Visit note: state purchasing office for technical colleges

The office is preparing a four-year tender for 500 two-jaw parallel air grippers a year. They go on robots that load lathes in college training shops. Bids that meet every line are ranked by price, so we should aim for a factory cost of €420, gripping fingers included.

What they need:
- Round steel blanks, 95 to 105 mm in diameter and up to 5.5 kg, dry or lightly oiled, held by friction while the robot accelerates at 5 m/s². Every diameter must sit centred.
- 18 mm of travel per jaw at 150 mm/s, and 500 N at each jaw at 6 bar. The line can reach 8 bar.
- When open, 5 mm free on each side of the largest blank. When gripped, 20 mm free between the blank and the gripper under it, for the pallet nests.
- At most 200 mm along the jaw travel, 70 mm deep, 210 mm high and 2.7 kg.
- One million grips, and IP40 to IEC 60529.
- Seals in catalogue sizes.

What is already there:
- Robot plates with four M6 threads on 82 × 48 mm, or brackets with two M6 threads 82 mm apart, 29 mm above the gripper's base. Both use 10 mm centring sleeves.
- G1/8 fittings, fed by a 5/2 valve with check valves. Some plates feed air through the base instead, 30 mm to either side of the middle and 18 mm towards the front.
- Inductive switches with a smooth 8 mm barrel and 1.5 mm rated distance. They must report open, shut or part gripped.
- Spare fingers held by two M6 screws 24 mm apart, located by 10 mm sleeves or an 8 mm tenon.

Our shop mills and turns. It has no form cutters, and this volume pays for no dies. One fitter assembles at a bench.

The designer's answer:

**What the blank asks of the jaws**

Weight and acceleration pull with 5.5 × (9.8 + 5) = 81 N. If 450 N reaches each finger, friction holds about 140 N on dry steel (coefficient 0.15) and 94 N on oily steel (0.1). The 500 N asked for at each jaw is therefore needed. Friction grips are sized to hold at least twice the load, here 162 N, so both figures fall short.

Two other cases set the strength. At 8 bar each finger presses with 500 × 8/6 = 667 N. If one finger meets a fixed blank first, it takes about twice that.

**One piston, both jaws**

| Choice | Option | At the brief's limits | Result |
|---|---|---|---|
| Drive | A cylinder per jaw, joined by racks and a pinion | 500 N ÷ 0.6 MPa ÷ 0.85 = 980 mm², a 35 mm bore each | Fits, but a second bore and the gearing cost too much |
| | One upright piston | 2,428 mm² when closing | Chosen |
| Link to the jaws | Right-angle levers | 18 mm arms swinging 30° each way | Two pivots and four sliding ends to make and wear |
| | 45° wedge hook | One piece, ratio 1:1 | Chosen; it also centres the blank |
| Bore | Round | 57 mm, so 72 mm deep with 7.5 mm walls | Over the 70 mm limit |
| | Oval, 62 × 48 mm | 63 mm deep with the same walls | Chosen |
| Jaw guide | Bought rails and carriages | Bought for each of 500 units | Loses on cost |
| | Ribs on the jaw in grooves of the housing | No bought guide parts | Chosen |

**From air to grip**

The oval has R22 corners and an area of 2,560 mm². The 13 mm rod takes 133 mm² of it. Closing force at 6 bar is 2,428 × 0.6 = 1,457 N, or 728 N per jaw. With friction of 0.1 on wedge and guide, 728 × (0.9/1.1 − 0.1) = 523 N is left. Seal friction brings that to about 500 N. Tilting friction should leave about 450 N at the blank.

Air below the piston lifts the hook and opens the jaws. Air above pulls it down and closes them. The hook's wings run in slanted T-slots with 0.06 mm on each driving face, which gives 0.17 mm of backlash at the jaw.

If one finger meets the work first, the hook is thrust sideways with 1,942 × 0.9/1.1 = 1,590 N at 8 bar. A bronze bush takes it at 1,590 ÷ (13 × 10.4) = 12 MPa, where greased phosphor bronze bears 25 MPa or more.

**Keeping long fingers upright**

The blank's axis is 103 mm above the middle rib, so the finger tilts its jaw with 667 × 0.103 = 69 N m, and twice that when it meets the blank alone. Each jaw is 64.5 mm long, with three ribs a side, and stays within the housing's length at both ends of travel. That sets the length: 0.5 + 64.5 + 18 = 83 mm each way, 166 mm in all.

The finger's shank is 18 × 23 mm, with an 11 mm bore down it for the outer screw. At its foot the stress is 667 × 66 × 9.6 ÷ 9,970 = 42 MPa, and 85 MPa with one finger alone. At the inner side's R2 corner that is 85 × 8.4/9.6 × 1.8 = 134 MPa, and 7075-T6 bears about 160 MPa in fatigue.

Blanks of this size rest on the edges of the V's mouth, 31 mm apart. Flanks that touched a 100 mm blank would need a 67 mm mouth and a taller finger.

**Air and switches**

Both G1/8 ports are in front. The left one leads down to the bottom cover, through a 2.5 mm duct and up under the piston. The right one leads to the roof of the bore. No hole breaks the bore's wall, so the piston seal never crosses an edge. Plugged M3 ports in the base meet the robot plates' outlets. At 150 mm/s the duct passes 384 cm³/s through 4.9 mm², or 78 m/s.

The lower block is only 110 mm long. The switches stand under the overhangs in clamps, and their cables hang free. A screw-adjusted steel cam in each jaw passes 0.9 mm over its switch; everything else passes at 4.6 mm.

**Pieces cut from solid**

| Piece | Material | Process and what it asks |
|---|---|---|
| Housing | Aluminium 7075-T6 | Milled, hard anodised; guide sized by a short broach that has to be bought, so it runs straight through |
| Base jaws | 16MnCr5 | Milled, case hardened, rib flanks ground |
| Wedge hook | 16MnCr5 | Milled in one piece with its rod, hardened, ground |
| Rod bush | Phosphor bronze | Turned, pressed in |
| Piston | Aluminium 6061-T6 | Milled from both sides, hard anodised |
| Bottom cover | Aluminium 6061-T6 | Milled, duct drilled from one end |
| Centre cover | Stainless 304 | Laser cut, countersunk |
| Fingers | Aluminium 7075-T6 | Milled as one profile |
| Centring sleeves | 42CrMo4 | Turned, hardened, ground |
| Switch cams | 11SMnPb30 | Milled, tapped |
| End plates | Aluminium 6061-T6 | Milled |
| Sensor clamps | Aluminium 7075-T6 | Milled, slit last |
| Type plate | Aluminium 5052-H32 | Laser cut thin sheet |

Screws, plugs, O-rings, the quad ring, the rubber cord and the check valve with its tee are bought.

**One fitter, from the top and then from below**

1. Fit pad, cam, spindle and end plate to each jaw.
2. Drop the rod seal into its gland and press the bush in over it.
3. Slide the jaws in from the ends and leave them 12 mm out.
4. Lower the hook until its rod is in the bush. Push it on down, which draws the jaws in. Screw on the centre cover.
5. Push the piston in from below and screw it to the rod. Fit the passage rings and bottom cover.
6. Add clamps, sleeves, fingers and type plate. Pack the check valve and its tee in the box.

Once the closing side is vented, the piston seal is reached by taking off the bottom cover and the piston screw.

**Against the tender**

| Target | Verdict |
|---|---|
| Blanks 95 to 105 mm | Met: finger tips need 90 to 100 mm between them and give 80 to 116 |
| 5.5 kg at 5 m/s² | Missed: 140 N dry, 94 N oily, against 2 × 81 = 162 N; it takes toothed inserts, and a test of them |
| Centred | Met along the jaw travel by the single hook; whether toothed edges let each blank slide to the middle of the V is to be tested, as is repeatability |
| 18 mm per jaw | Missed by the backlash: 18 − 0.17 = 17.83 mm; the piston's hub must be 0.2 mm shorter |
| 150 mm/s | To be tested |
| 500 N per jaw | Not shown, and to be tested; 523 N before seal friction, but about 450 N at the blank. For 500 N there, the closing area must grow to 2,428 × 500/450 = 2,698 mm² |
| 8 bar | To be proof tested; each cover screw carries 2,048 ÷ 4 = 512 N |
| 5 mm free each side | Met, 5.5 mm |
| 20 mm under the blank | Met, 23 mm to the finger's foot |
| 200 × 70 × 210 mm | Met without air fittings and check valve, 180 × 63.3 × 188 mm; only 70 − 63 = 7 mm is left in front, so the valve, like any G1/8 fitting there, stands out past the 70 mm, room for it is to be checked, and the office asked whether its 70 mm counts fittings |
| 2.7 kg | To be weighed; the estimate is 2.4 kg without inserts and check valve |
| One million grips | To be tested |
| IP40 | To be tested; no gap to the hook exceeds 0.5 mm |
| Catalogue seals | Met: quad ring 52.07 × 2.62, O-rings 55 × 1.5, 13 × 2, 8 × 1 and 3 × 1 mm |
| Mounting | Met: M6 on 82 × 48 mm, or 82 mm apart at 29 mm, with 10 mm seats; the two sets of bolt holes cross, so one is used at a time |
| Air, switches, spare fingers | Met in their sizes: G1/8, base ports at 30 and 18 mm, 8 mm clamps, M6 at 24 mm with 10 mm seats and 8 mm keyway; air through the base needs O-rings in the robot plate. The two switches report two positions at a time (set to open and shut, both are off on a gripped blank), and how they respond to a foot 5 mm long is to be tested |
| €420 | Not costed; served by the single bore, the plain guides and the absence of dies, but inserts, check valve, the broach and outside hardening, grinding, anodising and laser cutting add to it; all need pricing before the bid |

The T-slot's cheeks are 1.9 mm thick. I estimate 210 MPa there at 8 bar, and twice that with one finger alone. The slot's corners are sharp, so fatigue over a million grips has to be worked out before release; if it fails, the hook must be narrower and the cheeks thicker.

Trade-offs I accept:
- The V's edges can mark a blank.
- The rod has no wiper, and changing its seal means pulling the bush.

Two ways to drop a blank, which I don't accept:
- Oily blanks have little friction in hand. The V's edges must become toothed inserts of hardened steel that hold 162 N along an oily blank at 6 bar, a coefficient of 0.1 × 162 ÷ 94 = 0.172 if 450 N reaches each finger. Their teeth must run round the blank, so that it still slides to the middle of the V; both are to be tested, and the inserts cost more and mark deeper. Still to be worked out are the pitch and depth of the teeth, by trials on oily blanks, and a fastening that suits lands 4.5 mm high and the 2.5 mm of metal between the V's floor and the screw's bore.
- Grip depends on trapped air, as no spring backs it. Each gripper's box therefore holds a G1/8 pilot-operated check valve with a hand vent, and a tee that takes its pilot air from the opening line. The fitting instructions put the valve at the closing port, or at the robot plate's closing inlet where air comes through the base, so that a torn hose can't free the blank; how long it holds is to be tested.

The model below leaves out the check valve and its tee, as they are packed loose. It doesn't have the inserts either, and I won't release the gripper without them.

design.py (build123d, millimetres) builds the pieces and their assembly, and ends with product, the parts list, where each made piece names the folder of its shop programs. Its other words: bodies: what moves as one, the first standing still; joins: how the copies of a body hold; joints: a tree, each at 0 in the pose drawn; stops: copies that meet at the end of a range; loops: pins that close a linkage; couples: gears, screws, belts and cables; order: each copy with the way it comes from, and how far; show: about six seconds of the product at work; along: threaded on before the wire is fixed; part_of: the larger machine; carries: the load of its use; yearly: how many are made in a year; spec: the ratings, loads, sizes and flows of such a product; aside: pushed off its place meanwhile; drives: what moves each axis; tools: tool points with their payload; tolerances: datums, sizes and fits that matter, by piece.

FILE: design.py
"""Pneumatic two-jaw parallel gripper: oval piston, 45 degree wedge hook, three-rib jaw guides, V fingers."""

from math import cos, pi, radians, sqrt, tan

from build123d import *


STROKE = 18  # of each jaw and of the piston; shut, the pads stand 1 off the centre cover
EDGE = 0.3  # broken edges and hole mouths
LEAD_IN = 0.5
DRILL_POINT = 118
CLEAR = {2: 2.4, 3: 3.4, 5: 5.5, 6: 6.6}  # clearance holes by thread
PITCH = {2: 0.4, 3: 0.5, 5: 0.8, 6: 1}
M6_CBORE, M6_CBORE_DEPTH = 11, 6.5
SEAT_D, SEAT_DEPTH = 10, 3  # H7 seats for centring sleeves

# Housing
BODY_L, BODY_W, BODY_H = 166, 63, 83
BLOCK_L, BLOCK_H = 110, 40
FLAT_L, END_W = 131, 50
BEVEL, BEVEL_R = 2.5, 800  # the top chamfer follows an arc, and so widens toward the ends
MOUNT_X, MOUNT_Y = 41, 24
MOUNT_FLOOR = 46  # above the ports, for M6 x 55 bolts
CROSS_Z, CROSS_CBORE_DEPTH = 29, 20
DUST_X, DUST_Y = (52, 75), 20  # M3 for a dust cover
M3_THREAD, M3_DRILLED = 7, 9

# Jaw guide
SLOT_W = 18
SLOT_FLOOR = 49  # flat from end to end, so that the jaws shut the wedge in
RIBS, RIB_PITCH, RIB_Z = 3, 7, 58  # RIB_Z: middle of the lowest rib
RIB_OUT, RIB_CREST, RIB_FLANK = 4, 2.4, 15
# The ribs' roots have no radius, as the disc cutters have none
TOOTH_EDGE = 0.3  # chamfer on the housing's teeth, which clears what the grinding wheel's corner leaves in those roots
FLANK_GAP, SIDE_GAP, FLOOR_GAP = 0.03, 0.15, 0.3  # taken off the jaw, with room for the hard coat
RIB_LEAD = 2  # chamfer on the ribs' leading ends

# Cylinder
BORE_L, BORE_W, BORE_R = 62, 48, 22  # the area of a round bore of 57
BORE_ROOF = 36.5
ROD_D, ROD_PLAY, ROD_HOLE = 13, 0.04, 13.5  # the rod bears on its bush alone
ROD_SEAL_CORD, GLAND_D, GLAND_W, GLAND_Z, GLAND_LEAD = 2, 16.4, 2.6, 37.7, 0.4  # open at the top until the bush goes in
# A finger that meets the work first thrusts the wedge sideways with 1190 N at 6 bar. The greased bronze bush bears that at 8 MPa,
# and the wing, flat on the lips of its T-slot, keeps the wedge upright.
BUSH_D, BUSH_L, BUSH_PRESS, BUSH_WAY_D = 19, 11, 0.06, 20  # h7 in a seat H7, whose grip holds the rod seal in; its top stands over the floor, out of the dirt

# Air ways
PORT_X, PORT_Z = 30, 39
PORT_D, PORT_PITCH, PORT_CORE = 9.73, 0.907, 8.8  # G1/8, ISO 228
PORT_THREAD, PORT_DEPTH, PORT_MOUTH = 9, 13, 10.7
AIR_D, AIR_Y, AIR_TOP = 3, -18, 39.5  # upright passages from the ports to the base
AIR_RING_CORD, AIR_RING_SEAT_D, AIR_RING_SEAT = 1, 5.4, 0.8
DUCT_Z, INLET_X, DUCT_THREAD = 4.1, -11, 4.6  # the opening air runs through the bottom cover, so no hole breaks the bore's wall
FEED_X, FEED_Z, RISER_Y = 28, 40.5, -6  # leads the closing air over the piston
RISER_D, RISER_TOP = 4.2, 41

# Bottom cover
BASE_L, BASE_T, BASE_GAP = 70, 6.5, 0.15
BASE_SCREW_X, BASE_SCREW_Y = 26.75, 25.5
NOTCH_W, NOTCH_DEPTH = 10.5, 3.3
M5_THREAD, M5_DRILLED = 11, 14
SPIGOT_H, SPIGOT_WALL, SPIGOT_GAP = 3.5, 4, 0.1
BASE_SEAL_CORD, BASE_GROOVE_Z, BASE_GROOVE_W, BASE_GROOVE_DEPTH = 1.5, 0.7, 2, 1.2
PLUG_L, PLUG_SUNK = 3, 0.1

# Piston
PISTON_T, PISTON_GAP = 7, 0.25  # the rod's play lets the rim swing 0.13, so only the seal touches the bore
HUB_D, HUB_BELOW, HUB_ABOVE = 22, 4, 1  # its two ends are the stops
QUAD, QUAD_GROOVE_W, QUAD_GROOVE_DEPTH = 2.62, 3.2, 2.3  # depth from the bore's wall
ROD_SEAT = 2
ROD_RING_D, ROD_RING_CORD, ROD_RING_GROOVE_W, ROD_RING_GROOVE = 8, 1, 1.3, 0.75  # a face groove with a wall on each side

# Wedge hook; its 45 degree faces are placed by where they cross the underside of the head
WEDGE_W, WEDGE_H, WEDGE_L, WEDGE_NECK, NECK_R = 13.5, 12.5, 60, 6, 0.76
CORE_X, WING_IN_X, WING_OUT_X = 19, 26, 32
WEDGE_Z = 70  # underside of the head with the jaws open
WING_GAP = 0.06  # on each driving face: the wings are ground, the T-slots stay as milled and hardened
HOOK_GAP, NECK_GAP, LIP_GAP = 0.2, 0.8, 0.4  # on the sides, the neck and the lips' backs
ROD_THREAD, ROD_DRILLED = 10.5, 13.5

# Base jaw
JAW_L = 64.5
JAW_DECK = 0.5  # below the top of the housing
JAW_NOSE = 2  # chamfer that gives the T-slot a square mouth
PAD_L, PAD_H = 38, 4
KEYWAY_W, KEYWAY_DEPTH = 8, 3.5  # for fingers that have a tenon
FINGER_SCREW_X = (7, 31)  # from the inner end of the pad
JAW_THREAD, JAW_DRILLED = 16, 19
GREASE_L, GREASE_DEPTH, GREASE_D, GREASE_FROM_END = 12, 0.8, 40, 26  # pockets in the crests of the ribs

# Switch cam, its spindle and the end plate that holds the spindle
SPINDLE_Z = 55.5
END_PLATE_W, END_PLATE_H, END_PLATE_T, END_SCREW_Y = 15, 5, 4.5, 5
END_WASHER_D, END_WASHER_T = 4.4, 0.5
END_SCREW_L, END_THREAD, END_DRILLED = 8, 4, 5
CAM_L, CAM_W, CAM_BELOW, CAM_ABOVE, CAM_GAP = 6, 5.5, 2.5, 2.8, 0.1  # the cam's nut, from the spindle's axis
FLAG_X, FLAG_L, FLAG_W, FLAG_T = 1, 5, 9, 2.5  # its foot, which the switch sees; off centre, and flush with the jaw's underside
CAM_WAY_L, FLAG_WAY_L, FLAG_WAY_W, WAY_R = 27, 29, 13, 2  # stepped channel that runs out of the jaw's end
# As set, each foot covers half of its switch at one end of the stroke: the right one, pointing out, for "shut", the left one, pointing in, for "open".
# Either cam goes in either way round, and can be set to report a gripped part anywhere between.
CAM_SET_X = (78, 62)
SPINDLE_L, SPINDLE_HOLE, SPINDLE_SEAT, KEY_HOLE = 30, 3.1, 1.5, 2  # it turns in the jaw and in the end plate
FRICTION_D, FRICTION_L, FRICTION_SQUEEZE = 2.5, 5, 1  # a rubber pad under the spindle's tip keeps the setting, and takes up the spindle's length tolerance

# Sensor clamp, reamed 8 H7 for a flush inductive switch with a smooth 8 mm barrel, rated distance 1.5
CLAMP_T, CLAMP_H, CLAMP_BEVEL, SLIT = 12, 15, 1.5, 2
CLAMP_W, SENSOR_D, SENSOR_WAY_D = 23, 8, 8.5
SENSOR_LIP, SENSOR_WINDOW_D = 0.6, 7  # the switch stops on this lip, 0.9 under the cam's foot and 4.6 under all else that passes over it
PINCH_Y, CLAMP_SCREW_Y, CLAMP_SCREW_Z = -7.5, 7.5, 3.5
M3_CBORE, M3_CBORE_DEPTH = 6, 3

# Centre cover and type plate
COVER_L, COVER_W, COVER_R = 52, 46, 5
COVER_T = 2.28  # stock sheet that leaves a land under the countersinks
COVER_SCREW_X, COVER_SCREW_Y, COVER_HOLE, COVER_CSK = 21, 18, 3.6, 6.72
COVER_SCREW_CONE = 6.3  # ISO 14581 M3, whose head lies a little under the face
COVER_SCREW_L = 8
TAG_L, TAG_H, TAG_R, TAG_T, TAG_X, TAG_Z = 25.5, 12.5, 3, 0.3, 25.5, 62

# Finger; heights from its sole, lengths from the inner end of its foot
FINGER_H, FINGER_T, FOOT_H, SHANK = 101, 23, 15, 18
TOOTH_X, TOOTH_Z, TIP_FLAT = 13, 61, 7
V_Z, V_DEPTH, V_ROOT, V_MOUTH = 81, 10, 9, 31
BACK_H, TIP_CHAMFER, FINGER_R = 82, 1, 2
SLEEVE_L, SLEEVE_PLAY = 5.6, 0.02

# ISO 4762 screws: thread and length
CAP_SCREWS = {"Finger screw": (6, 20), "Piston screw": (6, 12), "Clamp screw": (3, 14), "Pinch screw": (3, 8)}

# Worked out from the above
JAW_W = SLOT_W - 2 * SIDE_GAP
JAW_X, JAW_Z = BODY_L / 2 - JAW_L, SLOT_FLOOR + FLOOR_GAP
JAW_H, DECK_H = BODY_H + PAD_H - JAW_Z, BODY_H - JAW_DECK - JAW_Z
PAD_X = JAW_L - PAD_L
FINGER_X, FINGER_Z = BODY_L / 2 - PAD_L, BODY_H + PAD_H
HOOK_X = WEDGE_Z - JAW_Z - JAW_X  # carries a place on the wedge's underside over to the jaw's
LIP_OUT_X = HOOK_X + CORE_X + LIP_GAP * sqrt(2)
LIP_IN_X = HOOK_X + WING_IN_X - WING_GAP * sqrt(2)
SLOT_BACK_X = HOOK_X + WING_OUT_X + WING_GAP * sqrt(2)
PISTON_Z = BORE_ROOF - HUB_ABOVE - PISTON_T
ROD_L = WEDGE_Z - BORE_ROOF + ROD_SEAT
SENSOR_X, CLAMP_Z = BLOCK_L / 2 + CLAMP_T / 2, BLOCK_H - CLAMP_H / 2
BUSH_Z = GLAND_Z + GLAND_W
FLAG_BELOW = SPINDLE_Z - JAW_Z
CAM_IN_X = BODY_L / 2 - CAM_WAY_L + WAY_R - sqrt(CAM_GAP * (2 * WAY_R - CAM_GAP)) + CAM_L / 2  # there the cam meets the channel's corners
CAM_OUT_X = (BODY_L - CAM_L) / 2  # and there the end plate
SPINDLE_DRILLED = SPINDLE_L - SPINDLE_SEAT + FRICTION_L - FRICTION_SQUEEZE
DUCT_D, DUCT_L = 3 - PITCH[3], BASE_L / 2 - BASE_GAP + INLET_X
DUCT_MOUTH = (BASE_GAP - BASE_L / 2, AIR_Y, DUCT_Z)
BORE_AREA = BORE_L * BORE_W - (4 - pi) * BORE_R**2
CLOSING_AREA = BORE_AREA - pi * ROD_D**2 / 4

CORNERS = ((1, 1), (-1, 1), (-1, -1), (1, -1))
MOUNTS = [(sx * MOUNT_X, sy * MOUNT_Y) for sx, sy in CORNERS]
BASE_SCREWS = [(sx * BASE_SCREW_X, sy * BASE_SCREW_Y) for sx, sy in CORNERS]
COVER_SCREWS = [(sx * COVER_SCREW_X, sy * COVER_SCREW_Y) for sx, sy in CORNERS]
DUST_HOLES = [(sx * x, sy * DUST_Y) for sy in (1, -1) for sx in (1, -1) for x in DUST_X]
AIR_WAYS = [(-PORT_X, AIR_Y), (PORT_X, AIR_Y)]
PLAN = [(-BODY_L / 2, END_W / 2), (-FLAT_L / 2, BODY_W / 2), (FLAT_L / 2, BODY_W / 2), (BODY_L / 2, END_W / 2)]
PLAN += [(-x, -y) for x, y in PLAN]
FINGER_OUTLINE = [
    (0, 0), (0, FOOT_H), (PAD_L - SHANK, FOOT_H), (PAD_L - SHANK, TOOTH_Z),
    (TOOTH_X + TIP_CHAMFER, TOOTH_Z), (TOOTH_X, TOOTH_Z + TIP_CHAMFER), (TOOTH_X, V_Z - V_MOUTH / 2),
    (TOOTH_X + V_DEPTH, V_Z - V_ROOT / 2), (TOOTH_X + V_DEPTH, V_Z + V_ROOT / 2), (TOOTH_X, V_Z + V_MOUTH / 2),
    (TOOTH_X, FINGER_H - TIP_CHAMFER), (TOOTH_X + TIP_CHAMFER, FINGER_H), (TOOTH_X + TIP_FLAT, FINGER_H),
    (PAD_L, BACK_H), (PAD_L, 0),
]
FINGER_ROOTS = (2, 3, 7, 8)  # the inside corners of that outline

UP, DOWN, BACK, FORTH = (0, 0, 1), (0, 0, -1), (0, 1, 0), (0, -1, 0)
ON_BASE = (Align.CENTER, Align.CENTER, Align.MIN)
FROM_TOP = (Align.CENTER, Align.CENTER, Align.MAX)


def rib_half(y, gap=0):
    """Half the thickness of a guide rib at y from the middle plane."""
    return RIB_CREST / 2 + (SLOT_W / 2 + RIB_OUT - y) * tan(radians(RIB_FLANK)) - gap / cos(radians(RIB_FLANK))


def guide_outline(bottom, top, side_gap=0, flank_gap=0, edge=0):
    """The guide's section as (y, z), three ribs a side, z from the base of the housing. edge chamfers the teeth between the ribs."""
    root, crest = SLOT_W / 2 - side_gap, SLOT_W / 2 + RIB_OUT - side_gap
    flank = [(root, rib_half(root, flank_gap) + edge), (root + edge, rib_half(root + edge, flank_gap)), (crest, rib_half(crest, flank_gap))]
    side = [(root, bottom)]
    for z in (RIB_Z + k * RIB_PITCH for k in range(RIBS)):
        side += [(y, z - half) for y, half in flank] + [(y, z + half) for y, half in reversed(flank)]
    side = [*dict.fromkeys(side), (root, top)]
    return side + [(-y, z) for y, z in reversed(side)]


def hole(*steps, mouth=0, point=False):
    """A hole that runs down from z = 0 in (diameter, depth) steps, with a chamfered mouth and a drill's point."""
    outline, top = [(0, 0), (steps[0][0] / 2 + mouth, 0)], mouth
    for d, depth in steps:
        outline += [(d / 2, -top), (d / 2, -depth)]
        top = depth
    outline.append((0, -top - point * steps[-1][0] / 2 / tan(radians(DRILL_POINT / 2))))
    with BuildPart(mode=Mode.PRIVATE) as tool:
        with BuildSketch(Plane.XZ) as section:
            Polygon(*dict.fromkeys(outline), align=None)
        revolve(section.sketch, Axis.Z)
    return tool.part


def tapped(d, thread, drilled):
    """A blind tapped hole: the thread at its major diameter, and the core hole under it."""
    return hole((d, thread), (d - PITCH[d], drilled), mouth=d / 20, point=True)


def drill(tool, way, places):
    """Cuts a hole of that form at each place, along way."""
    with Locations(*(Plane(place, z_dir=-Vector(way)) for place in places)):
        add(tool, mode=Mode.SUBTRACT)


def oval(inset):
    """The outline of the bore, so much further in."""
    with BuildSketch(mode=Mode.PRIVATE) as outline:
        RectangleRounded(BORE_L - 2 * inset, BORE_W - 2 * inset, BORE_R - inset)
    return outline.sketch


def slant(x0, x1, height):
    """A 45 degree band in the XZ plane that rises inward from between x0 and x1."""
    with BuildSketch(Plane.XZ, mode=Mode.PRIVATE) as band:
        Polygon((x0, 0), (x1, 0), (x1 - height, height), (x0 - height, height), align=None)
    return band.sketch


def make_housing():
    with BuildPart() as housing:
        Box(BLOCK_L, BODY_W, BLOCK_H, align=ON_BASE)
        with BuildSketch(Plane.XY.offset(BLOCK_H)):
            Polygon(*reversed(PLAN), align=None)
        extrude(amount=BODY_H - BLOCK_H)

        # Arched chamfers along the top
        for side in (1, -1):
            with BuildSketch(Plane.YZ):
                rim, run = BODY_W / 2 - BEVEL, 4 * BEVEL
                Polygon((side * rim, BODY_H), (side * (rim + run), BODY_H - run), (side * (rim + run), BODY_H), align=None)
            revolve(axis=Axis((0, side * (rim - BEVEL_R), 0), UP), mode=Mode.SUBTRACT)

        # Jaw guide, with broken edges along the top and a lead-in all round each mouth
        with BuildSketch(Plane.YZ):
            Polygon(*guide_outline(SLOT_FLOOR, BODY_H, edge=TOOTH_EDGE), align=None)
            with Locations((SLOT_W / 2, BODY_H), (-SLOT_W / 2, BODY_H)):
                RegularPolygon(EDGE, 4)
        extrude(amount=BODY_L / 2, both=True, mode=Mode.SUBTRACT)
        for side in (1, -1):
            for gap in (-LEAD_IN, TOOTH_EDGE):
                with BuildSketch(Plane.YZ.offset(side * (BODY_L / 2 - LEAD_IN - gap))):
                    Polygon(*guide_outline(SLOT_FLOOR + gap, BODY_H + 1, gap, gap), align=None)
            loft(ruled=True, mode=Mode.SUBTRACT)

        # Seat of the bottom cover, and the oval bore with its lead-in
        Box(BASE_L, BODY_W, BASE_T, align=ON_BASE, mode=Mode.SUBTRACT)
        extrude(oval(0), amount=BORE_ROOF, mode=Mode.SUBTRACT)
        loft([Pos(Z=BASE_T) * oval(-LEAD_IN), Pos(Z=BASE_T + LEAD_IN / tan(radians(30))) * oval(0)], ruled=True, mode=Mode.SUBTRACT)

        # Way down for the rod bush, its seat, and under that the gland of the rod seal
        drill(hole((BUSH_WAY_D, BODY_H - SLOT_FLOOR)), DOWN, [(0, 0, BODY_H)])
        drill(hole((BUSH_D, SLOT_FLOOR - BUSH_Z), mouth=EDGE), DOWN, [(0, 0, SLOT_FLOOR)])
        drill(hole((GLAND_D, GLAND_W), (ROD_HOLE, BUSH_Z - BORE_ROOF), mouth=GLAND_LEAD), DOWN, [(0, 0, BUSH_Z)])

        # Air: the left port opens the jaws, the right one closes them
        port = hole((PORT_D, PORT_THREAD), (PORT_CORE, PORT_DEPTH), mouth=(PORT_MOUTH - PORT_D) / 2)
        drill(port, BACK, [(x, -BODY_W / 2, PORT_Z) for x, _ in AIR_WAYS])
        drill(hole((AIR_RING_SEAT_D, AIR_RING_SEAT), (AIR_D, AIR_TOP - BASE_T), point=True), UP, [(x, y, BASE_T) for x, y in AIR_WAYS])
        drill(hole((AIR_D, BODY_W / 2 + RISER_Y), point=True), BACK, [(FEED_X, -BODY_W / 2, FEED_Z)])
        drill(hole((RISER_D, RISER_TOP - BORE_ROOF), point=True), UP, [(FEED_X, RISER_Y, BORE_ROOF)])

        # Mounting: four M6 bolts from the top or two from the front, each with a centring seat
        drill(hole((M6_CBORE, BODY_H - MOUNT_FLOOR), (CLEAR[6], BODY_H), mouth=LEAD_IN), DOWN, [(x, y, BODY_H) for x, y in MOUNTS])
        drill(hole((M6_CBORE, CROSS_CBORE_DEPTH), (CLEAR[6], BODY_W), mouth=EDGE), BACK, [(x, -BODY_W / 2, CROSS_Z) for x in (MOUNT_X, -MOUNT_X)])
        seat = hole((SEAT_D, SEAT_DEPTH), mouth=EDGE)
        drill(seat, UP, [(x, y, 0) for x, y in MOUNTS])
        drill(seat, FORTH, [(x, BODY_W / 2, CROSS_Z) for x in (MOUNT_X, -MOUNT_X)])

        # Threads for the covers and the sensor clamps, and the ways for the switches with their depth stops
        switch_way = hole((SENSOR_WAY_D, SLOT_FLOOR - SENSOR_LIP - BLOCK_H), (SENSOR_WINDOW_D, SLOT_FLOOR - BLOCK_H))
        m3 = tapped(3, M3_THREAD, M3_DRILLED)
        drill(m3, DOWN, [(x, y, BODY_H) for x, y in COVER_SCREWS + DUST_HOLES])
        drill(tapped(5, M5_THREAD, M5_DRILLED), UP, [(x, y, BASE_T) for x, y in BASE_SCREWS])
        for side in (1, -1):
            drill(m3, (-side, 0, 0), [(side * BLOCK_L / 2, CLAMP_SCREW_Y, CLAMP_Z + z) for z in (CLAMP_SCREW_Z, -CLAMP_SCREW_Z)])
            drill(switch_way, UP, [(side * SENSOR_X, 0, BLOCK_H)])
    return housing.part


def make_base_jaw():
    """Its origin is at the inner end of its underside."""
    with BuildPart() as jaw:
        with BuildSketch(Plane.YZ):
            Polygon(*((y, z - JAW_Z) for y, z in guide_outline(JAW_Z, FINGER_Z, SIDE_GAP, FLANK_GAP)), align=None)
        extrude(amount=JAW_L)
        with Locations((PAD_X / 2, 0, DECK_H)):
            Box(PAD_X, SLOT_W, JAW_H - DECK_H, align=ON_BASE, mode=Mode.SUBTRACT)
        chamfer(jaw.faces().sort_by(Axis.X)[0].edges().sort_by(Axis.Z)[-1], JAW_NOSE)
        with BuildSketch(Plane.XY.offset(JAW_H)):
            with Locations((PAD_X + PAD_L / 2, 0)):
                Rectangle(KEYWAY_W, SLOT_W)
                with GridLocations(KEYWAY_W, JAW_W, 2, 2):
                    RegularPolygon(EDGE, 4)
        extrude(amount=-KEYWAY_DEPTH, mode=Mode.SUBTRACT)

        # Slanted T-slot for the wing of the wedge
        extrude(slant(-1, LIP_OUT_X, JAW_H), amount=SLOT_W, both=True, mode=Mode.SUBTRACT)
        extrude(slant(0, SLOT_BACK_X, JAW_H), amount=WEDGE_NECK / 2 + NECK_GAP, both=True, mode=Mode.SUBTRACT)
        extrude(slant(LIP_IN_X, SLOT_BACK_X, JAW_H), amount=WEDGE_W / 2 + HOOK_GAP, both=True, mode=Mode.SUBTRACT)

        # Lead-in of the ribs, and their grease pockets
        with BuildSketch():
            with GridLocations(0, JAW_W + 2 * RIB_OUT, 1, 2):
                RegularPolygon(RIB_LEAD, 4)
        extrude(amount=JAW_H, mode=Mode.SUBTRACT)
        with BuildSketch():
            reach = JAW_W / 2 + RIB_OUT - GREASE_DEPTH + GREASE_D / 2
            with Locations((JAW_L - GREASE_FROM_END, reach), (JAW_L - GREASE_FROM_END, -reach)):
                SlotCenterToCenter(GREASE_L, GREASE_D)
        extrude(amount=JAW_H, mode=Mode.SUBTRACT)

        # Finger threads under their centring seats
        finger_hole = hole((SEAT_D, SEAT_DEPTH), (6, JAW_THREAD), (6 - PITCH[6], JAW_DRILLED), mouth=EDGE, point=True)
        drill(finger_hole, DOWN, [(PAD_X + x, 0, JAW_H) for x in FINGER_SCREW_X])

        # Channel for the cam, bearing of its spindle, threads for the end plate
        for length, width, roof in ((FLAG_WAY_L, FLAG_WAY_W, -CAM_BELOW), (CAM_WAY_L, CAM_W + 2 * CAM_GAP, CAM_ABOVE + CAM_GAP)):
            with BuildSketch():
                with Locations((JAW_L, 0)):
                    RectangleRounded(2 * length, width, WAY_R)
            extrude(amount=FLAG_BELOW + roof, mode=Mode.SUBTRACT)
        drill(hole((SPINDLE_HOLE, SPINDLE_DRILLED)), (-1, 0, 0), [(JAW_L, 0, FLAG_BELOW)])
        drill(tapped(2, END_THREAD, END_DRILLED), (-1, 0, 0), [(JAW_L, y, FLAG_BELOW) for y in (END_SCREW_Y, -END_SCREW_Y)])
    return jaw.part


def make_wedge_hook():
    """Its origin is in the middle of the head's underside."""
    with BuildPart() as wedge:
        with BuildSketch(Plane.XZ):
            side = [(WEDGE_L / 2, 0), (WEDGE_L / 2, WING_OUT_X - WEDGE_L / 2), (WING_OUT_X - WEDGE_H, WEDGE_H)]
            Polygon(*side, *((-x, z) for x, z in reversed(side)), align=None)
        extrude(amount=WEDGE_W / 2, both=True)

        # Grooves for the jaws' lips, rounded at the root
        for side in (1, -1):
            with BuildSketch(Plane((side * (CORE_X + WING_IN_X) / 2, 0, 0), x_dir=BACK, z_dir=(-side, 0, 1))):
                with GridLocations(WEDGE_W, 0, 2, 1):
                    RectangleRounded(WEDGE_W - WEDGE_NECK, (WING_IN_X - CORE_X) / sqrt(2), NECK_R)
            extrude(amount=2 * WEDGE_H, both=True, mode=Mode.SUBTRACT)

        # Lead-in on the sides of the wings' tips
        sides = wedge.faces().filter_by(Axis.Y).filter_by(lambda face: abs(face.center().Y) > WEDGE_NECK)
        chamfer(sides.edges().filter_by(lambda edge: abs(edge.center().X) > WING_IN_X), LEAD_IN)

        # Rod, rounded at the root, with a lead-in for its seal
        r = (ROD_D - ROD_PLAY) / 2
        with BuildSketch(Plane.XZ):
            with BuildLine():
                Polyline((r + NECK_R, 0), (0, 0), (0, -ROD_L), (r - LEAD_IN, -ROD_L), (r, LEAD_IN / tan(radians(30)) - ROD_L), (r, -NECK_R))
                RadiusArc((r, -NECK_R), (r + NECK_R, 0), NECK_R)
            make_face()
        revolve(axis=Axis.Z)
        Box(WEDGE_L, WEDGE_W, 2 * (ROD_L + WEDGE_H), mode=Mode.INTERSECT)
        drill(tapped(6, ROD_THREAD, ROD_DRILLED), UP, [(0, 0, -ROD_L)])
    return wedge.part


def make_rod_bush():
    """It goes in either way up. The bore is given as pressed in."""
    with BuildPart() as bush:
        Cylinder((BUSH_D + BUSH_PRESS) / 2, BUSH_L, align=ON_BASE)
        Hole(ROD_D / 2)
        chamfer(bush.edges().filter_by(GeomType.CIRCLE), EDGE)
    return bush.part


def make_piston():
    """Its origin is in the middle of the rim's underside."""
    with BuildPart() as piston:
        extrude(oval(PISTON_GAP), amount=PISTON_T)
        chamfer(piston.edges().filter_by(Plane.XY), EDGE)
        extrude(Pos(Z=(PISTON_T - QUAD_GROOVE_W) / 2) * (oval(0) - oval(QUAD_GROOVE_DEPTH)), amount=QUAD_GROOVE_W, mode=Mode.SUBTRACT)
        with Locations((0, 0, -HUB_BELOW)):
            Cylinder(HUB_D / 2, HUB_BELOW + PISTON_T + HUB_ABOVE, align=ON_BASE)
        drill(hole((ROD_D, ROD_SEAT), (CLEAR[6], PISTON_T), mouth=EDGE), DOWN, [(0, 0, PISTON_T + HUB_ABOVE)])
        with BuildSketch(Plane.XY.offset(PISTON_T + HUB_ABOVE - ROD_SEAT)):
            Circle(ROD_RING_D / 2 + ROD_RING_GROOVE_W)
            Circle(ROD_RING_D / 2, mode=Mode.SUBTRACT)
        extrude(amount=-ROD_RING_GROOVE, mode=Mode.SUBTRACT)
        drill(hole((M6_CBORE, M6_CBORE_DEPTH), mouth=EDGE), UP, [(0, 0, -HUB_BELOW)])
    return piston.part


def make_bottom_cover():
    with BuildPart() as cover:
        Box(BASE_L - 2 * BASE_GAP, BODY_W, BASE_T, align=ON_BASE)
        chamfer(cover.edges().filter_by(Axis.Z), EDGE)
        chamfer(cover.edges().filter_by(Plane.XY), EDGE)
        extrude(Pos(Z=BASE_T) * (oval(SPIGOT_GAP) - oval(SPIGOT_WALL)), amount=SPIGOT_H)
        chamfer(cover.faces().sort_by(Axis.Z)[-1].outer_wire().edges(), EDGE)
        extrude(Pos(Z=BASE_T + BASE_GROOVE_Z) * (oval(0) - oval(BASE_GROOVE_DEPTH)), amount=BASE_GROOVE_W, mode=Mode.SUBTRACT)
        with BuildSketch():
            with Locations(*((x, BODY_W / 2 * (1 if y > 0 else -1)) for x, y in BASE_SCREWS)):
                SlotCenterToCenter(BODY_W - 2 * BASE_SCREW_Y, NOTCH_W, rotation=90)
        extrude(amount=NOTCH_DEPTH, mode=Mode.SUBTRACT)
        drill(hole((CLEAR[5], BASE_T)), UP, [(x, y, 0) for x, y in BASE_SCREWS])
        drill(hole((3, BASE_T)), UP, [(x, y, 0) for x, y in AIR_WAYS])  # M3 ports for feeding air through the base

        # Duct from the left passage, under the spigot and up into the cylinder; an M3 plug shuts its mouth
        drill(hole((3, DUCT_THREAD), (DUCT_D, DUCT_L), point=True), (1, 0, 0), [DUCT_MOUTH])
        drill(hole((AIR_D, BASE_T - DUCT_Z + DUCT_D / 4), point=True), DOWN, [(INLET_X, AIR_Y, BASE_T)])
    return cover.part


def make_centre_cover():
    with BuildPart() as cover:
        with BuildSketch():
            RectangleRounded(COVER_L, COVER_W, COVER_R)
        extrude(amount=COVER_T)
        fillet(cover.edges().group_by(Axis.Z)[-1], EDGE)
        with Locations(*((x, y, COVER_T) for x, y in COVER_SCREWS)):
            CounterSinkHole(COVER_HOLE / 2, COVER_CSK / 2, counter_sink_angle=90)
    return cover.part


def make_finger():
    """Its origin is at the inner end of its sole."""
    with BuildPart() as finger:
        with BuildSketch(Plane.XZ) as outline:
            Polygon(*reversed(FINGER_OUTLINE), align=None)
            fillet([outline.vertices().sort_by_distance(FINGER_OUTLINE[k])[0] for k in FINGER_ROOTS], FINGER_R)
        extrude(amount=FINGER_T / 2, both=True)
        chamfer(finger.faces().filter_by(Axis.Y).edges(), EDGE)
        inner, outer = FINGER_SCREW_X
        floor = FOOT_H - M6_CBORE_DEPTH
        drill(hole((M6_CBORE, M6_CBORE_DEPTH)), DOWN, [(inner, 0, FOOT_H)])
        drill(hole((M6_CBORE, FINGER_H - floor)), DOWN, [(outer, 0, FINGER_H)])
        drill(hole((SEAT_D, SEAT_DEPTH), (CLEAR[6], floor), mouth=EDGE), UP, [(x, 0, 0) for x in FINGER_SCREW_X])
    return finger.part


def make_centring_sleeve():
    with BuildPart() as sleeve:
        Cylinder((SEAT_D - SLEEVE_PLAY) / 2, SLEEVE_L, align=ON_BASE)
        chamfer(sleeve.edges().filter_by(GeomType.CIRCLE), EDGE)
        Hole(CLEAR[6] / 2)
    return sleeve.part


def make_switch_cam():
    """Its origin is in the middle of the nut, on the spindle's axis."""
    with BuildPart() as cam:
        with Locations((0, 0, -CAM_BELOW)):
            Box(CAM_L, CAM_W, CAM_BELOW + CAM_ABOVE, align=ON_BASE)
        with Locations((FLAG_X, 0, -FLAG_BELOW)):
            Box(CAM_L / 2 - FLAG_X, CAM_W, FLAG_BELOW, align=(Align.MIN, Align.CENTER, Align.MIN))
            Box(FLAG_L, FLAG_W, FLAG_T, align=(Align.MIN, Align.CENTER, Align.MIN))
        drill(hole((3, CAM_L)), (-1, 0, 0), [(CAM_L / 2, 0, 0)])
    return cam.part


def make_end_plate():
    """The middle hole bears the cam's spindle, and lets a key reach it."""
    with BuildPart() as plate:
        Box(END_PLATE_H, END_PLATE_W, END_PLATE_T, align=ON_BASE)
        chamfer(plate.edges().filter_by(Axis.Z), LEAD_IN)
        with GridLocations(0, 2 * END_SCREW_Y, 1, 2):
            Hole(CLEAR[2] / 2)
        drill(hole((SPINDLE_HOLE, SPINDLE_SEAT), (KEY_HOLE, END_PLATE_T), mouth=EDGE), UP, [(0, 0, 0)])
    return plate.part


def make_sensor_clamp():
    """Its origin is on the switch's axis. Turned over, it fits the other end."""
    with BuildPart() as clamp:
        Box(CLAMP_T, CLAMP_W, CLAMP_H)
        chamfer(clamp.edges().filter_by(Axis.X), CLAMP_BEVEL)
        with BuildSketch():
            with GridLocations(CLAMP_T, CLAMP_W, 2, 2):
                RegularPolygon(EDGE, 4)
        extrude(amount=CLAMP_H / 2, both=True, mode=Mode.SUBTRACT)
        Hole(SENSOR_D / 2)
        chamfer(clamp.edges().filter_by(GeomType.CIRCLE), EDGE)
        Box(SLIT, CLAMP_W / 2, CLAMP_H, align=(Align.CENTER, Align.MAX, Align.CENTER), mode=Mode.SUBTRACT)
        face = CLAMP_T / 2
        drill(hole((M3_CBORE, M3_CBORE_DEPTH), (CLEAR[3], CLAMP_T)), (-1, 0, 0), [(face, CLAMP_SCREW_Y, z) for z in (CLAMP_SCREW_Z, -CLAMP_SCREW_Z)])
        drill(hole((M3_CBORE, M3_CBORE_DEPTH), (CLEAR[3], face), (3, CLAMP_T)), (-1, 0, 0), [(face, PINCH_Y, 0)])
    return clamp.part


def make_type_plate():
    """Left blank."""
    with BuildPart() as plate:
        with BuildSketch():
            RectangleRounded(TAG_L, TAG_H, TAG_R)
        extrude(amount=TAG_T)
    return plate.part


# Bought parts


def make_cap_screw(d, length):
    """ISO 4762."""
    head, key = {2: (3.8, 1.5), 3: (5.5, 2.5), 6: (10, 5)}[d]
    with BuildPart() as screw:
        Cylinder(head / 2, d, align=ON_BASE)
        Cylinder(d / 2, length, align=FROM_TOP)
        ends = screw.edges().filter_by(GeomType.CIRCLE).sort_by(Axis.Z)
        chamfer([ends[0], ends[-1]], d / 10)
        with BuildSketch(Plane.XY.offset(d)):
            RegularPolygon(key / 2, 6, major_radius=False)
        extrude(amount=-0.55 * d, mode=Mode.SUBTRACT)
    return screw.part


def make_end_screw():
    """M2 cap screw with a captive spring washer, which is drawn pressed flat. Its origin is under the washer."""
    with BuildPart() as screw:
        Cylinder(END_WASHER_D / 2, END_WASHER_T, align=ON_BASE)
        chamfer(screw.edges().filter_by(GeomType.CIRCLE), END_WASHER_T / 5)
        add(Pos(Z=END_WASHER_T) * make_cap_screw(2, END_SCREW_L))
    return screw.part


def make_cover_screw():
    """ISO 14581 M3, with a hexalobular socket T10. Its origin is in the middle of its top."""
    rim, cone = 5.5 / 2, COVER_SCREW_CONE / 2
    with BuildPart() as screw:
        with BuildSketch(Plane.XZ):
            Polygon((0, 0), (0, -COVER_SCREW_L), (1.2, -COVER_SCREW_L), (1.5, 0.3 - COVER_SCREW_L), (1.5, 1.5 - cone), (rim, rim - cone), (rim, 0), align=None)
        revolve(axis=Axis.Z)
        with BuildSketch():
            Circle(1.4)
            with PolarLocations(1.6, 6):
                Circle(0.6, mode=Mode.SUBTRACT)
        extrude(amount=-0.8, mode=Mode.SUBTRACT)
    return screw.part


def make_base_screw():
    """ISO 7380 M5 x 12."""
    with BuildPart() as screw:
        with BuildSketch(Plane.XZ):
            with BuildLine():
                Polyline((1.9, 2.75), (0, 2.75), (0, -12), (1.9, -12), (2.5, -11.4), (2.5, 0), (4.75, 0), (4.75, 0.4))
                RadiusArc((4.75, 0.4), (1.9, 2.75), -5)
            make_face()
        revolve(axis=Axis.Z)
        with BuildSketch(Plane.XY.offset(2.75)):
            RegularPolygon(1.5, 6, major_radius=False)
        extrude(amount=-1.6, mode=Mode.SUBTRACT)
    return screw.part


def make_set_screw(length):
    """M3 with a flat point, threaded from end to end: ISO 4026, or DIN 913 in the long lengths."""
    with BuildPart() as screw:
        Cylinder(1.5, length, align=FROM_TOP)
        chamfer(screw.edges().sort_by(Axis.Z)[0], 0.35)
        with BuildSketch():
            RegularPolygon(0.75, 6, major_radius=False)
        extrude(amount=-1.5, mode=Mode.SUBTRACT)
    return screw.part


def make_friction_pad():
    """A length of round cord, drawn before it is squeezed. Like the seals, it stands in the middle of its room."""
    with BuildPart() as pad:
        Cylinder(FRICTION_D / 2, FRICTION_L, align=ON_BASE)
    return pad.part


def make_o_ring(bore, cord):
    with BuildPart() as ring:
        Torus((bore + cord) / 2, cord / 2)
    return ring.part


def make_oval_seal(groove_depth, cord, lobes=False):
    """A round ring as it lies in an oval groove. A quad ring has four lobes."""
    inset = groove_depth - cord / 2
    with BuildPart() as ring:
        with BuildSketch(Plane.XZ):
            with Locations((BORE_L / 2 - inset, 0)):
                if lobes:
                    RectangleRounded(cord, cord, cord / 5)
                    with PolarLocations(0.6 * cord, 4):
                        Circle(cord / 4.5, mode=Mode.SUBTRACT)
                else:
                    Circle(cord / 2)
        sweep(path=oval(inset).wire())
    return ring.part

if __name__ == "__main__":
    housing, jaw, wedge, bush, piston = make_housing(), make_base_jaw(), make_wedge_hook(), make_rod_bush(), make_piston()
    bottom_cover, centre_cover, type_plate = make_bottom_cover(), make_centre_cover(), make_type_plate()
    finger, sleeve, cam, end_plate, clamp = make_finger(), make_centring_sleeve(), make_switch_cam(), make_end_plate(), make_sensor_clamp()
    finger_screw, piston_screw, clamp_screw, pinch_screw = (make_cap_screw(*size) for size in CAP_SCREWS.values())
    cover_screw, base_screw, end_screw = make_cover_screw(), make_base_screw(), make_end_screw()
    spindle, port_plug = make_set_screw(SPINDLE_L), make_set_screw(PLUG_L)
    piston_seal, cover_seal = make_oval_seal(QUAD_GROOVE_DEPTH, QUAD, lobes=True), make_oval_seal(BASE_GROOVE_DEPTH, BASE_SEAL_CORD)
    rod_seal, rod_ring = make_o_ring(ROD_D, ROD_SEAL_CORD), make_o_ring(ROD_RING_D, ROD_RING_CORD)
    air_ring, friction_pad = make_o_ring(AIR_D, AIR_RING_CORD), make_friction_pad()

    sides = [Rot(Z=0), Rot(Z=180)]  # right, left
    outward, downward = Rot(Y=90), Rot(X=180)
    jaw_ends = [side * Pos(BODY_L / 2, 0, SPINDLE_Z) * outward for side in sides]
    clamps = [Pos(SENSOR_X, 0, CLAMP_Z), Pos(-SENSOR_X, 0, CLAMP_Z) * Rot(Y=180)]
    finger_holes = [side * Pos(FINGER_X + x, 0, FINGER_Z) for side in sides for x in FINGER_SCREW_X]

    assembly = Compound(children=[
        Location((0, 0, 0)) * housing,  # Housing-1
        *[side * Pos(JAW_X, 0, JAW_Z) * jaw for side in sides],  # Base jaw
        Location((0, 0, WEDGE_Z)) * wedge,  # Wedge hook-1
        Location((0, 0, BUSH_Z)) * bush,  # Rod bush-1
        Location((0, 0, PISTON_Z)) * piston,  # Piston-1
        Location((0, 0, 0)) * bottom_cover,  # Bottom cover-1
        Location((0, 0, BODY_H)) * centre_cover,  # Centre cover-1
        Location((TAG_X, -BODY_W / 2, TAG_Z), (90, 0, 0)) * type_plate,  # Type plate-1
        *[side * Pos(FINGER_X, 0, FINGER_Z) * finger for side in sides],  # Finger
        *[place * Pos(Z=-SEAT_DEPTH) * sleeve for place in finger_holes],  # Centring sleeve
        *[place * Pos(Z=FOOT_H - M6_CBORE_DEPTH) * finger_screw for place in finger_holes],  # Finger screw
        Location((CAM_SET_X[0], 0, SPINDLE_Z)) * cam,  # Switch cam-1
        Location((-CAM_SET_X[1], 0, SPINDLE_Z)) * cam,  # Switch cam-2
        *[end * Pos(Z=SPINDLE_SEAT) * spindle for end in jaw_ends],  # Cam spindle
        *[end * Pos(Z=-SPINDLE_DRILLED - FRICTION_SQUEEZE / 2) * friction_pad for end in jaw_ends],  # Friction pad
        *[end * end_plate for end in jaw_ends],  # End plate
        *[end * Pos(0, y, END_PLATE_T) * end_screw for end in jaw_ends for y in (END_SCREW_Y, -END_SCREW_Y)],  # End plate screw
        *[place * clamp for place in clamps],  # Sensor clamp
        *[place * Pos(CLAMP_T / 2 - M3_CBORE_DEPTH, CLAMP_SCREW_Y, z) * outward * clamp_screw for place in clamps for z in (CLAMP_SCREW_Z, -CLAMP_SCREW_Z)],  # Clamp screw
        *[place * Pos(CLAMP_T / 2 - M3_CBORE_DEPTH, PINCH_Y, 0) * outward * pinch_screw for place in clamps],  # Pinch screw
        *[Pos(x, y, BODY_H + COVER_T - (COVER_CSK - COVER_SCREW_CONE) / 2) * cover_screw for x, y in COVER_SCREWS],  # Cover screw
        *[Pos(x, y, NOTCH_DEPTH) * downward * base_screw for x, y in BASE_SCREWS],  # Base screw
        *[Pos(x, y, PLUG_SUNK) * downward * port_plug for x, y in AIR_WAYS],  # Port plug
        Location(DUCT_MOUTH, (0, -90, 0)) * Pos(Z=-PLUG_SUNK) * port_plug,  # Port plug-3
        Location((0, 0, PISTON_Z - HUB_BELOW + M6_CBORE_DEPTH), (180, 0, 0)) * piston_screw,  # Piston screw-1
        Location((0, 0, PISTON_Z + PISTON_T / 2)) * piston_seal,  # Piston seal-1
        Location((0, 0, GLAND_Z + GLAND_W / 2)) * rod_seal,  # Rod seal-1
        Location((0, 0, BORE_ROOF - ROD_SEAT - ROD_RING_GROOVE / 2)) * rod_ring,  # Rod end seal-1
        Location((0, 0, BASE_T + BASE_GROOVE_Z + BASE_GROOVE_W / 2)) * cover_seal,  # Cover seal-1
        *[Pos(x, y, BASE_T + AIR_RING_SEAT / 2) * air_ring for x, y in AIR_WAYS],  # Passage seal
    ])


def copies(name, *numbers):
    return [f"{name}-{n}" for n in numbers]


def jaw_body(n):
    """All that is fast to jaw n."""
    once = ("Base jaw", "Finger", "Friction pad", "End plate")
    twice = ("Centring sleeve", "Finger screw", "End plate screw")
    return [f"{name}-{n}" for name in once] + [copy for name in twice for copy in copies(name, 2 * n - 1, 2 * n)]


def cam_range(n):
    """How far cam n can be set in and out from where it stands."""
    return [x - CAM_SET_X[n - 1] for x in (CAM_IN_X, CAM_OUT_X)]


def cam_joints(name, n, side):
    """A 1.5 mm key turns the spindle, which moves the cam along its channel."""
    out = [side, 0, 0]
    return [
        {"name": f"{name} spindle", "type": "hinge", "on": f"{name} jaw", "moves": f"{name} spindle", "at": [side * (BODY_L + SPINDLE_SEAT) / 2, 0, SPINDLE_Z], "axis": out,
         "range": sorted(end / CAM_FEED for end in cam_range(n)), "holds_by": [f"Friction pad-{n}", f"Cam spindle-{n}"]},
        {"name": f"{name} cam", "type": "slide", "on": f"{name} jaw", "moves": f"{name} cam", "at": [side * CAM_SET_X[n - 1], 0, SPINDLE_Z], "axis": out, "range": cam_range(n)},
    ]


def jaw_group(n, side):
    out = [side, 0, 0]
    return {"group": f"jaw {n}", "steps": [
        {"put": [f"Base jaw-{n}"]},
        {"put": [f"Friction pad-{n}"], "from": out, "travel": 35},
        {"put": [f"Switch cam-{n}"], "from": DOWN, "travel": 15},
        {"put": [f"Cam spindle-{n}"], "from": out, "travel": 35},
        {"put": [f"End plate-{n}"], "from": out, "travel": 10},
        {"put": copies("End plate screw", 2 * n - 1, 2 * n), "from": out, "travel": 15},
    ]}


def clamp_steps(n, side):
    out = [side, 0, 0]
    return [
        {"put": [f"Sensor clamp-{n}"], "from": out, "travel": 35},
        {"put": copies("Clamp screw", 2 * n - 1, 2 * n) + [f"Pinch screw-{n}"], "from": out, "travel": 40},
    ]


BAR, PEAK_BAR = 6, 8
PISTON_FORCE = round(CLOSING_AREA * BAR / 10)  # N, closing
JAW_FORCE = 500  # N at each jaw, after the friction of seals, wedge and guides; about 450 are left at the V
PAYLOAD_KG = 5.5
GRIP_X, GRIP_Z = FINGER_X + TOOTH_X + V_DEPTH, FINGER_Z + V_Z
HOOKING = 12  # the jaws stand out by so much until the wings meet their slots
CAM_FEED = -PITCH[3] / 360  # mm a degree
HANDS = (("right", 1, 1), ("left", 2, -1))  # name, number, side
SEAL = {"finish": "black rubber", "material": "rubber NBR"}

product = {
    "name": "Pneumatic two-jaw parallel gripper",
    "yearly": 500,
    "part_of": "robot arm",
    "pieces": {
        "Housing": {"folder": "housing", "material": "aluminium 7075-T6", "finish": "#b3aa88 anodised aluminium"},
        "Base jaw": {"folder": "base_jaw", "material": "case-hardening steel 16MnCr5", "finish": "steel"},
        "Wedge hook": {"folder": "wedge_hook", "material": "case-hardening steel 16MnCr5", "finish": "steel"},
        "Rod bush": {"folder": "rod_bush", "material": "phosphor bronze", "finish": "bronze"},
        "Piston": {"folder": "piston", "material": "aluminium 6061-T6", "finish": "#b3aa88 anodised aluminium"},
        "Bottom cover": {"folder": "bottom_cover", "material": "aluminium 6061-T6", "finish": "#cdbb92 anodised aluminium"},
        "Centre cover": {"folder": "centre_cover", "material": "stainless steel 304", "finish": "#dcdcda stainless steel"},
        "Type plate": {"folder": "type_plate", "material": "aluminium 5052-H32", "finish": "#2f6b6b anodised aluminium"},
        "Finger": {"folder": "finger", "material": "aluminium 7075-T6", "finish": "aluminium"},
        "Centring sleeve": {"folder": "centring_sleeve", "material": "alloy steel 42CrMo4", "finish": "steel"},
        "Switch cam": {"folder": "switch_cam", "material": "free-cutting steel 11SMnPb30", "finish": "blackened steel"},
        "End plate": {"folder": "end_plate", "material": "aluminium 6061-T6", "finish": "aluminium"},
        "Sensor clamp": {"folder": "sensor_clamp", "material": "aluminium 7075-T6", "finish": "#202228 anodised aluminium"},
        **{name: {"bought": f"ISO4762 M{d}x{length}", "finish": "blackened steel"} for name, (d, length) in CAP_SCREWS.items()},
        "Cam spindle": {"bought": f"long set screw DIN 913 M3 x {SPINDLE_L}, A2, fully threaded", "material": "stainless steel 304", "finish": "stainless steel", "grams": 1.2,
                        "threads": [{"male": True, "d": 3, "pitch": PITCH[3], "from": [0, 0, 0], "to": [0, 0, -SPINDLE_L]}]},
        "End plate screw": {"bought": f"socket cap screw M2 x {END_SCREW_L} with captive spring washer", "material": "stainless steel 304", "finish": "stainless steel", "grams": 0.4,
                            "threads": [{"male": True, "d": 2, "pitch": PITCH[2], "from": [0, 0, 0], "to": [0, 0, END_WASHER_T - END_SCREW_L]}]},
        "Cover screw": {"bought": f"countersunk screw ISO 14581 M3 x {COVER_SCREW_L}, hexalobular T10", "material": "bolt steel 23MnB4", "finish": "blackened steel", "grams": 0.5,
                        "threads": [{"male": True, "d": 3, "pitch": PITCH[3], "from": [0, 0, (3 - COVER_SCREW_CONE) / 2], "to": [0, 0, -COVER_SCREW_L]}]},
        "Base screw": {"bought": "ISO7380 M5x12", "finish": "blackened steel"},
        "Port plug": {"bought": f"ISO4026 M3x{PLUG_L}", "finish": "blackened steel"},
        "Piston seal": {"bought": "quad ring seal 52.07 x 2.62 NBR 70", "grams": 1.2, **SEAL},
        "Cover seal": {"bought": "O-ring 55 x 1.5 NBR 70", "grams": 0.4, **SEAL},
        "Rod seal": {"bought": "ORING 13x2", **SEAL},
        "Rod end seal": {"bought": f"ORING {ROD_RING_D}x{ROD_RING_CORD}", **SEAL},
        "Passage seal": {"bought": "ORING 3x1", **SEAL},
        "Friction pad": {"bought": f"round cord {FRICTION_D} NBR 70, cut {FRICTION_L} long", "grams": 0.03, **SEAL},
    },
    "bodies": {
        "housing": ["Housing-1"],
        "piston": ["Piston-1", "Wedge hook-1", "Piston screw-1", "Piston seal-1", "Rod end seal-1"],
        **{f"{name} jaw": jaw_body(n) for name, n, _ in HANDS},
        **{f"{name} spindle": [f"Cam spindle-{n}"] for name, n, _ in HANDS},
        **{f"{name} cam": [f"Switch cam-{n}"] for name, n, _ in HANDS},
    },
    # Torques in N m: finger screws 10, piston screw 6, base screws 4, M3 screws 1 (pinch screws 0.3), end plate screws 0.25.
    # All screws but the cam spindles go in with medium threadlocker, and the port plugs with sealant; neither is listed as a join
    "joins": [["Type plate-1", "Housing-1", "glue"], ["Rod bush-1", "Housing-1", "press"]],
    "tolerances": {"Rod bush": {"features": [{"at": [(BUSH_D + BUSH_PRESS) / 2, 0, BUSH_L / 2], "size": "h7"}]}},
    "joints": [
        {"name": "piston", "type": "slide", "on": "housing", "moves": "piston", "at": [0, 0, BUSH_Z + BUSH_L / 2], "axis": UP, "range": [-STROKE, 0]},
        {"name": "right jaw", "type": "slide", "on": "housing", "moves": "right jaw", "at": [JAW_X + JAW_L / 2, 0, RIB_Z + RIB_PITCH], "axis": [1, 0, 0], "range": [-STROKE, 0]},
        {"name": "left jaw", "type": "slide", "on": "housing", "moves": "left jaw", "at": [-JAW_X - JAW_L / 2, 0, RIB_Z + RIB_PITCH], "axis": [-1, 0, 0], "range": [-STROKE, 0]},
        *(joint for hand in HANDS for joint in cam_joints(*hand)),
    ],
    "stops": [
        {"joint": "piston", "at": 0, "between": ["Piston-1", "Housing-1"]},
        {"joint": "piston", "at": -STROKE, "between": ["Piston-1", "Bottom cover-1"]},
        *({"joint": f"{name} cam", "at": end, "between": [f"Switch cam-{n}", f"{stop}-{n}"]} for name, n, _ in HANDS for end, stop in zip(cam_range(n), ("Base jaw", "End plate"))),
    ],
    "couples": [{"follows": f"{name} cam", "drive": f"{name} spindle", "ratio": CAM_FEED, "between": [f"Switch cam-{n}", f"Cam spindle-{n}"]} for name, n, _ in HANDS],
    # There is no pin: each wing of the wedge slides with flat faces in its jaw's T-slot
    "loops": [
        {"between": [f"{name} jaw", "piston"], "type": "slot", "at": [side * (WING_IN_X + WING_OUT_X - WEDGE_H / 2) / 2, 0, WEDGE_Z + WEDGE_H / 4], "axis": BACK, "along": [-side, 0, 1]}
        for name, _, side in HANDS
    ],
    # Supply: air at 3 to 8 bar from a 5/2 valve on the robot, to the left port to open and the right one to close.
    # The clamps take 24 V switches; none is fitted, so there are no cables.
    "drives": [{"joint": "piston", "by": ["Housing-1", "Piston-1"], "rated": PISTON_FORCE, "peak": round(PISTON_FORCE * PEAK_BAR / BAR), "speed": 150}],
    "tools": [{"on": "Finger-1", "at": [GRIP_X, 0, GRIP_Z], "payload_kg": PAYLOAD_KG}],
    "carries": [{"on": ["Finger-1", "Finger-2"], "newtons": round(PAYLOAD_KG * 9.81)}],
    "order": [
        {"put": ["Housing-1"]},
        {"put": ["Rod seal-1"], "from": UP, "travel": 50},
        {"put": ["Rod bush-1"], "from": UP, "travel": 50},
        jaw_group(1, 1),
        {"put": ["@jaw 1"], "from": [1, 0, 0], "travel": 70},
        jaw_group(2, -1),
        {"put": ["@jaw 2"], "from": [-1, 0, 0], "travel": 70},
        # The rod is in its bush before the wings reach the jaws. One arm then holds the jaws against the wings, and the other
        # pushes the wedge down its last 12 mm, which draws them in
        {"put": ["Wedge hook-1"], "from": UP, "travel": 60, "aside": {copy: [side * HOOKING, 0, 0] for _, n, side in HANDS for step in jaw_group(n, side)["steps"] for copy in step["put"]}},
        {"put": ["Centre cover-1"], "from": UP, "travel": 10},  # it backs the wedge while the piston goes on
        {"put": copies("Cover screw", 1, 2, 3, 4), "from": UP, "travel": 15},
        {"group": "piston", "steps": [
            {"put": ["Piston-1"]},
            {"put": ["Piston seal-1"], "from": UP, "travel": 15},
            {"put": ["Rod end seal-1"], "from": UP, "travel": 10},
        ]},
        {"put": ["@piston"], "from": DOWN, "travel": 45},
        {"put": ["Piston screw-1"], "from": DOWN, "travel": 50},
        {"put": copies("Passage seal", 1, 2), "from": DOWN, "travel": 15},
        {"group": "bottom cover", "steps": [
            {"put": ["Bottom cover-1"]},
            {"put": ["Cover seal-1"], "from": UP, "travel": 10},
            {"put": copies("Port plug", 1, 2), "from": DOWN, "travel": 10},
            {"put": ["Port plug-3"], "from": [-1, 0, 0], "travel": 10},
        ]},
        {"put": ["@bottom cover"], "from": DOWN, "travel": 15},
        {"put": copies("Base screw", 1, 2, 3, 4), "from": DOWN, "travel": 20},
        *clamp_steps(1, 1),
        *clamp_steps(2, -1),
        {"put": copies("Centring sleeve", 1, 2, 3, 4), "from": UP, "travel": 10},
        {"put": copies("Finger", 1, 2), "from": UP, "travel": 15},
        {"put": copies("Finger screw", 1, 2, 3, 4), "from": UP, "travel": 120},
        {"put": ["Type plate-1"], "from": FORTH, "travel": 10},
    ],
    "show": [
        {"move": {"piston": -STROKE}, "seconds": 1.4},
        {"move": {"piston": 0}, "seconds": 1.4},
        {"move": {"piston": -STROKE}, "seconds": 0.8},
        {"move": {"piston": -STROKE}, "seconds": 1.2},
        {"move": {"piston": 0}, "seconds": 1.2},
    ],
    "spec": {
        "grams": 2400,
        "size": [180, None, FINGER_Z + FINGER_H],
        "mates": [["Housing-1", "G1/8"]],
        "ip": 40,
        "work": [{"drive": "piston", "by": "fluid", "out": name, "travel": STROKE, "newtons": JAW_FORCE, "rated": PISTON_FORCE} for name in ("right jaw", "left jaw")],
        "loads": [
            {"in": "Housing-1", "bar": PEAK_BAR},
            *({"on": f"Finger-{n}", "newtons": JAW_FORCE * PEAK_BAR / BAR, "way": [side, 0, 0], "at": [side * GRIP_X, 0, GRIP_Z]} for n, side in ((1, 1), (2, -1))),
        ],
        "flows": [
            {"of": "air", "bar": PEAK_BAR, "in": [-PORT_X, 2 - BODY_W / 2, PORT_Z], "out": [-HUB_D, 0, BASE_T + SPIGOT_H], "bore": 2},
            {"of": "air", "bar": PEAK_BAR, "in": [PORT_X, 2 - BODY_W / 2, PORT_Z], "out": [FEED_X, RISER_Y, BORE_ROOF], "bore": 2},
        ],
    },
}
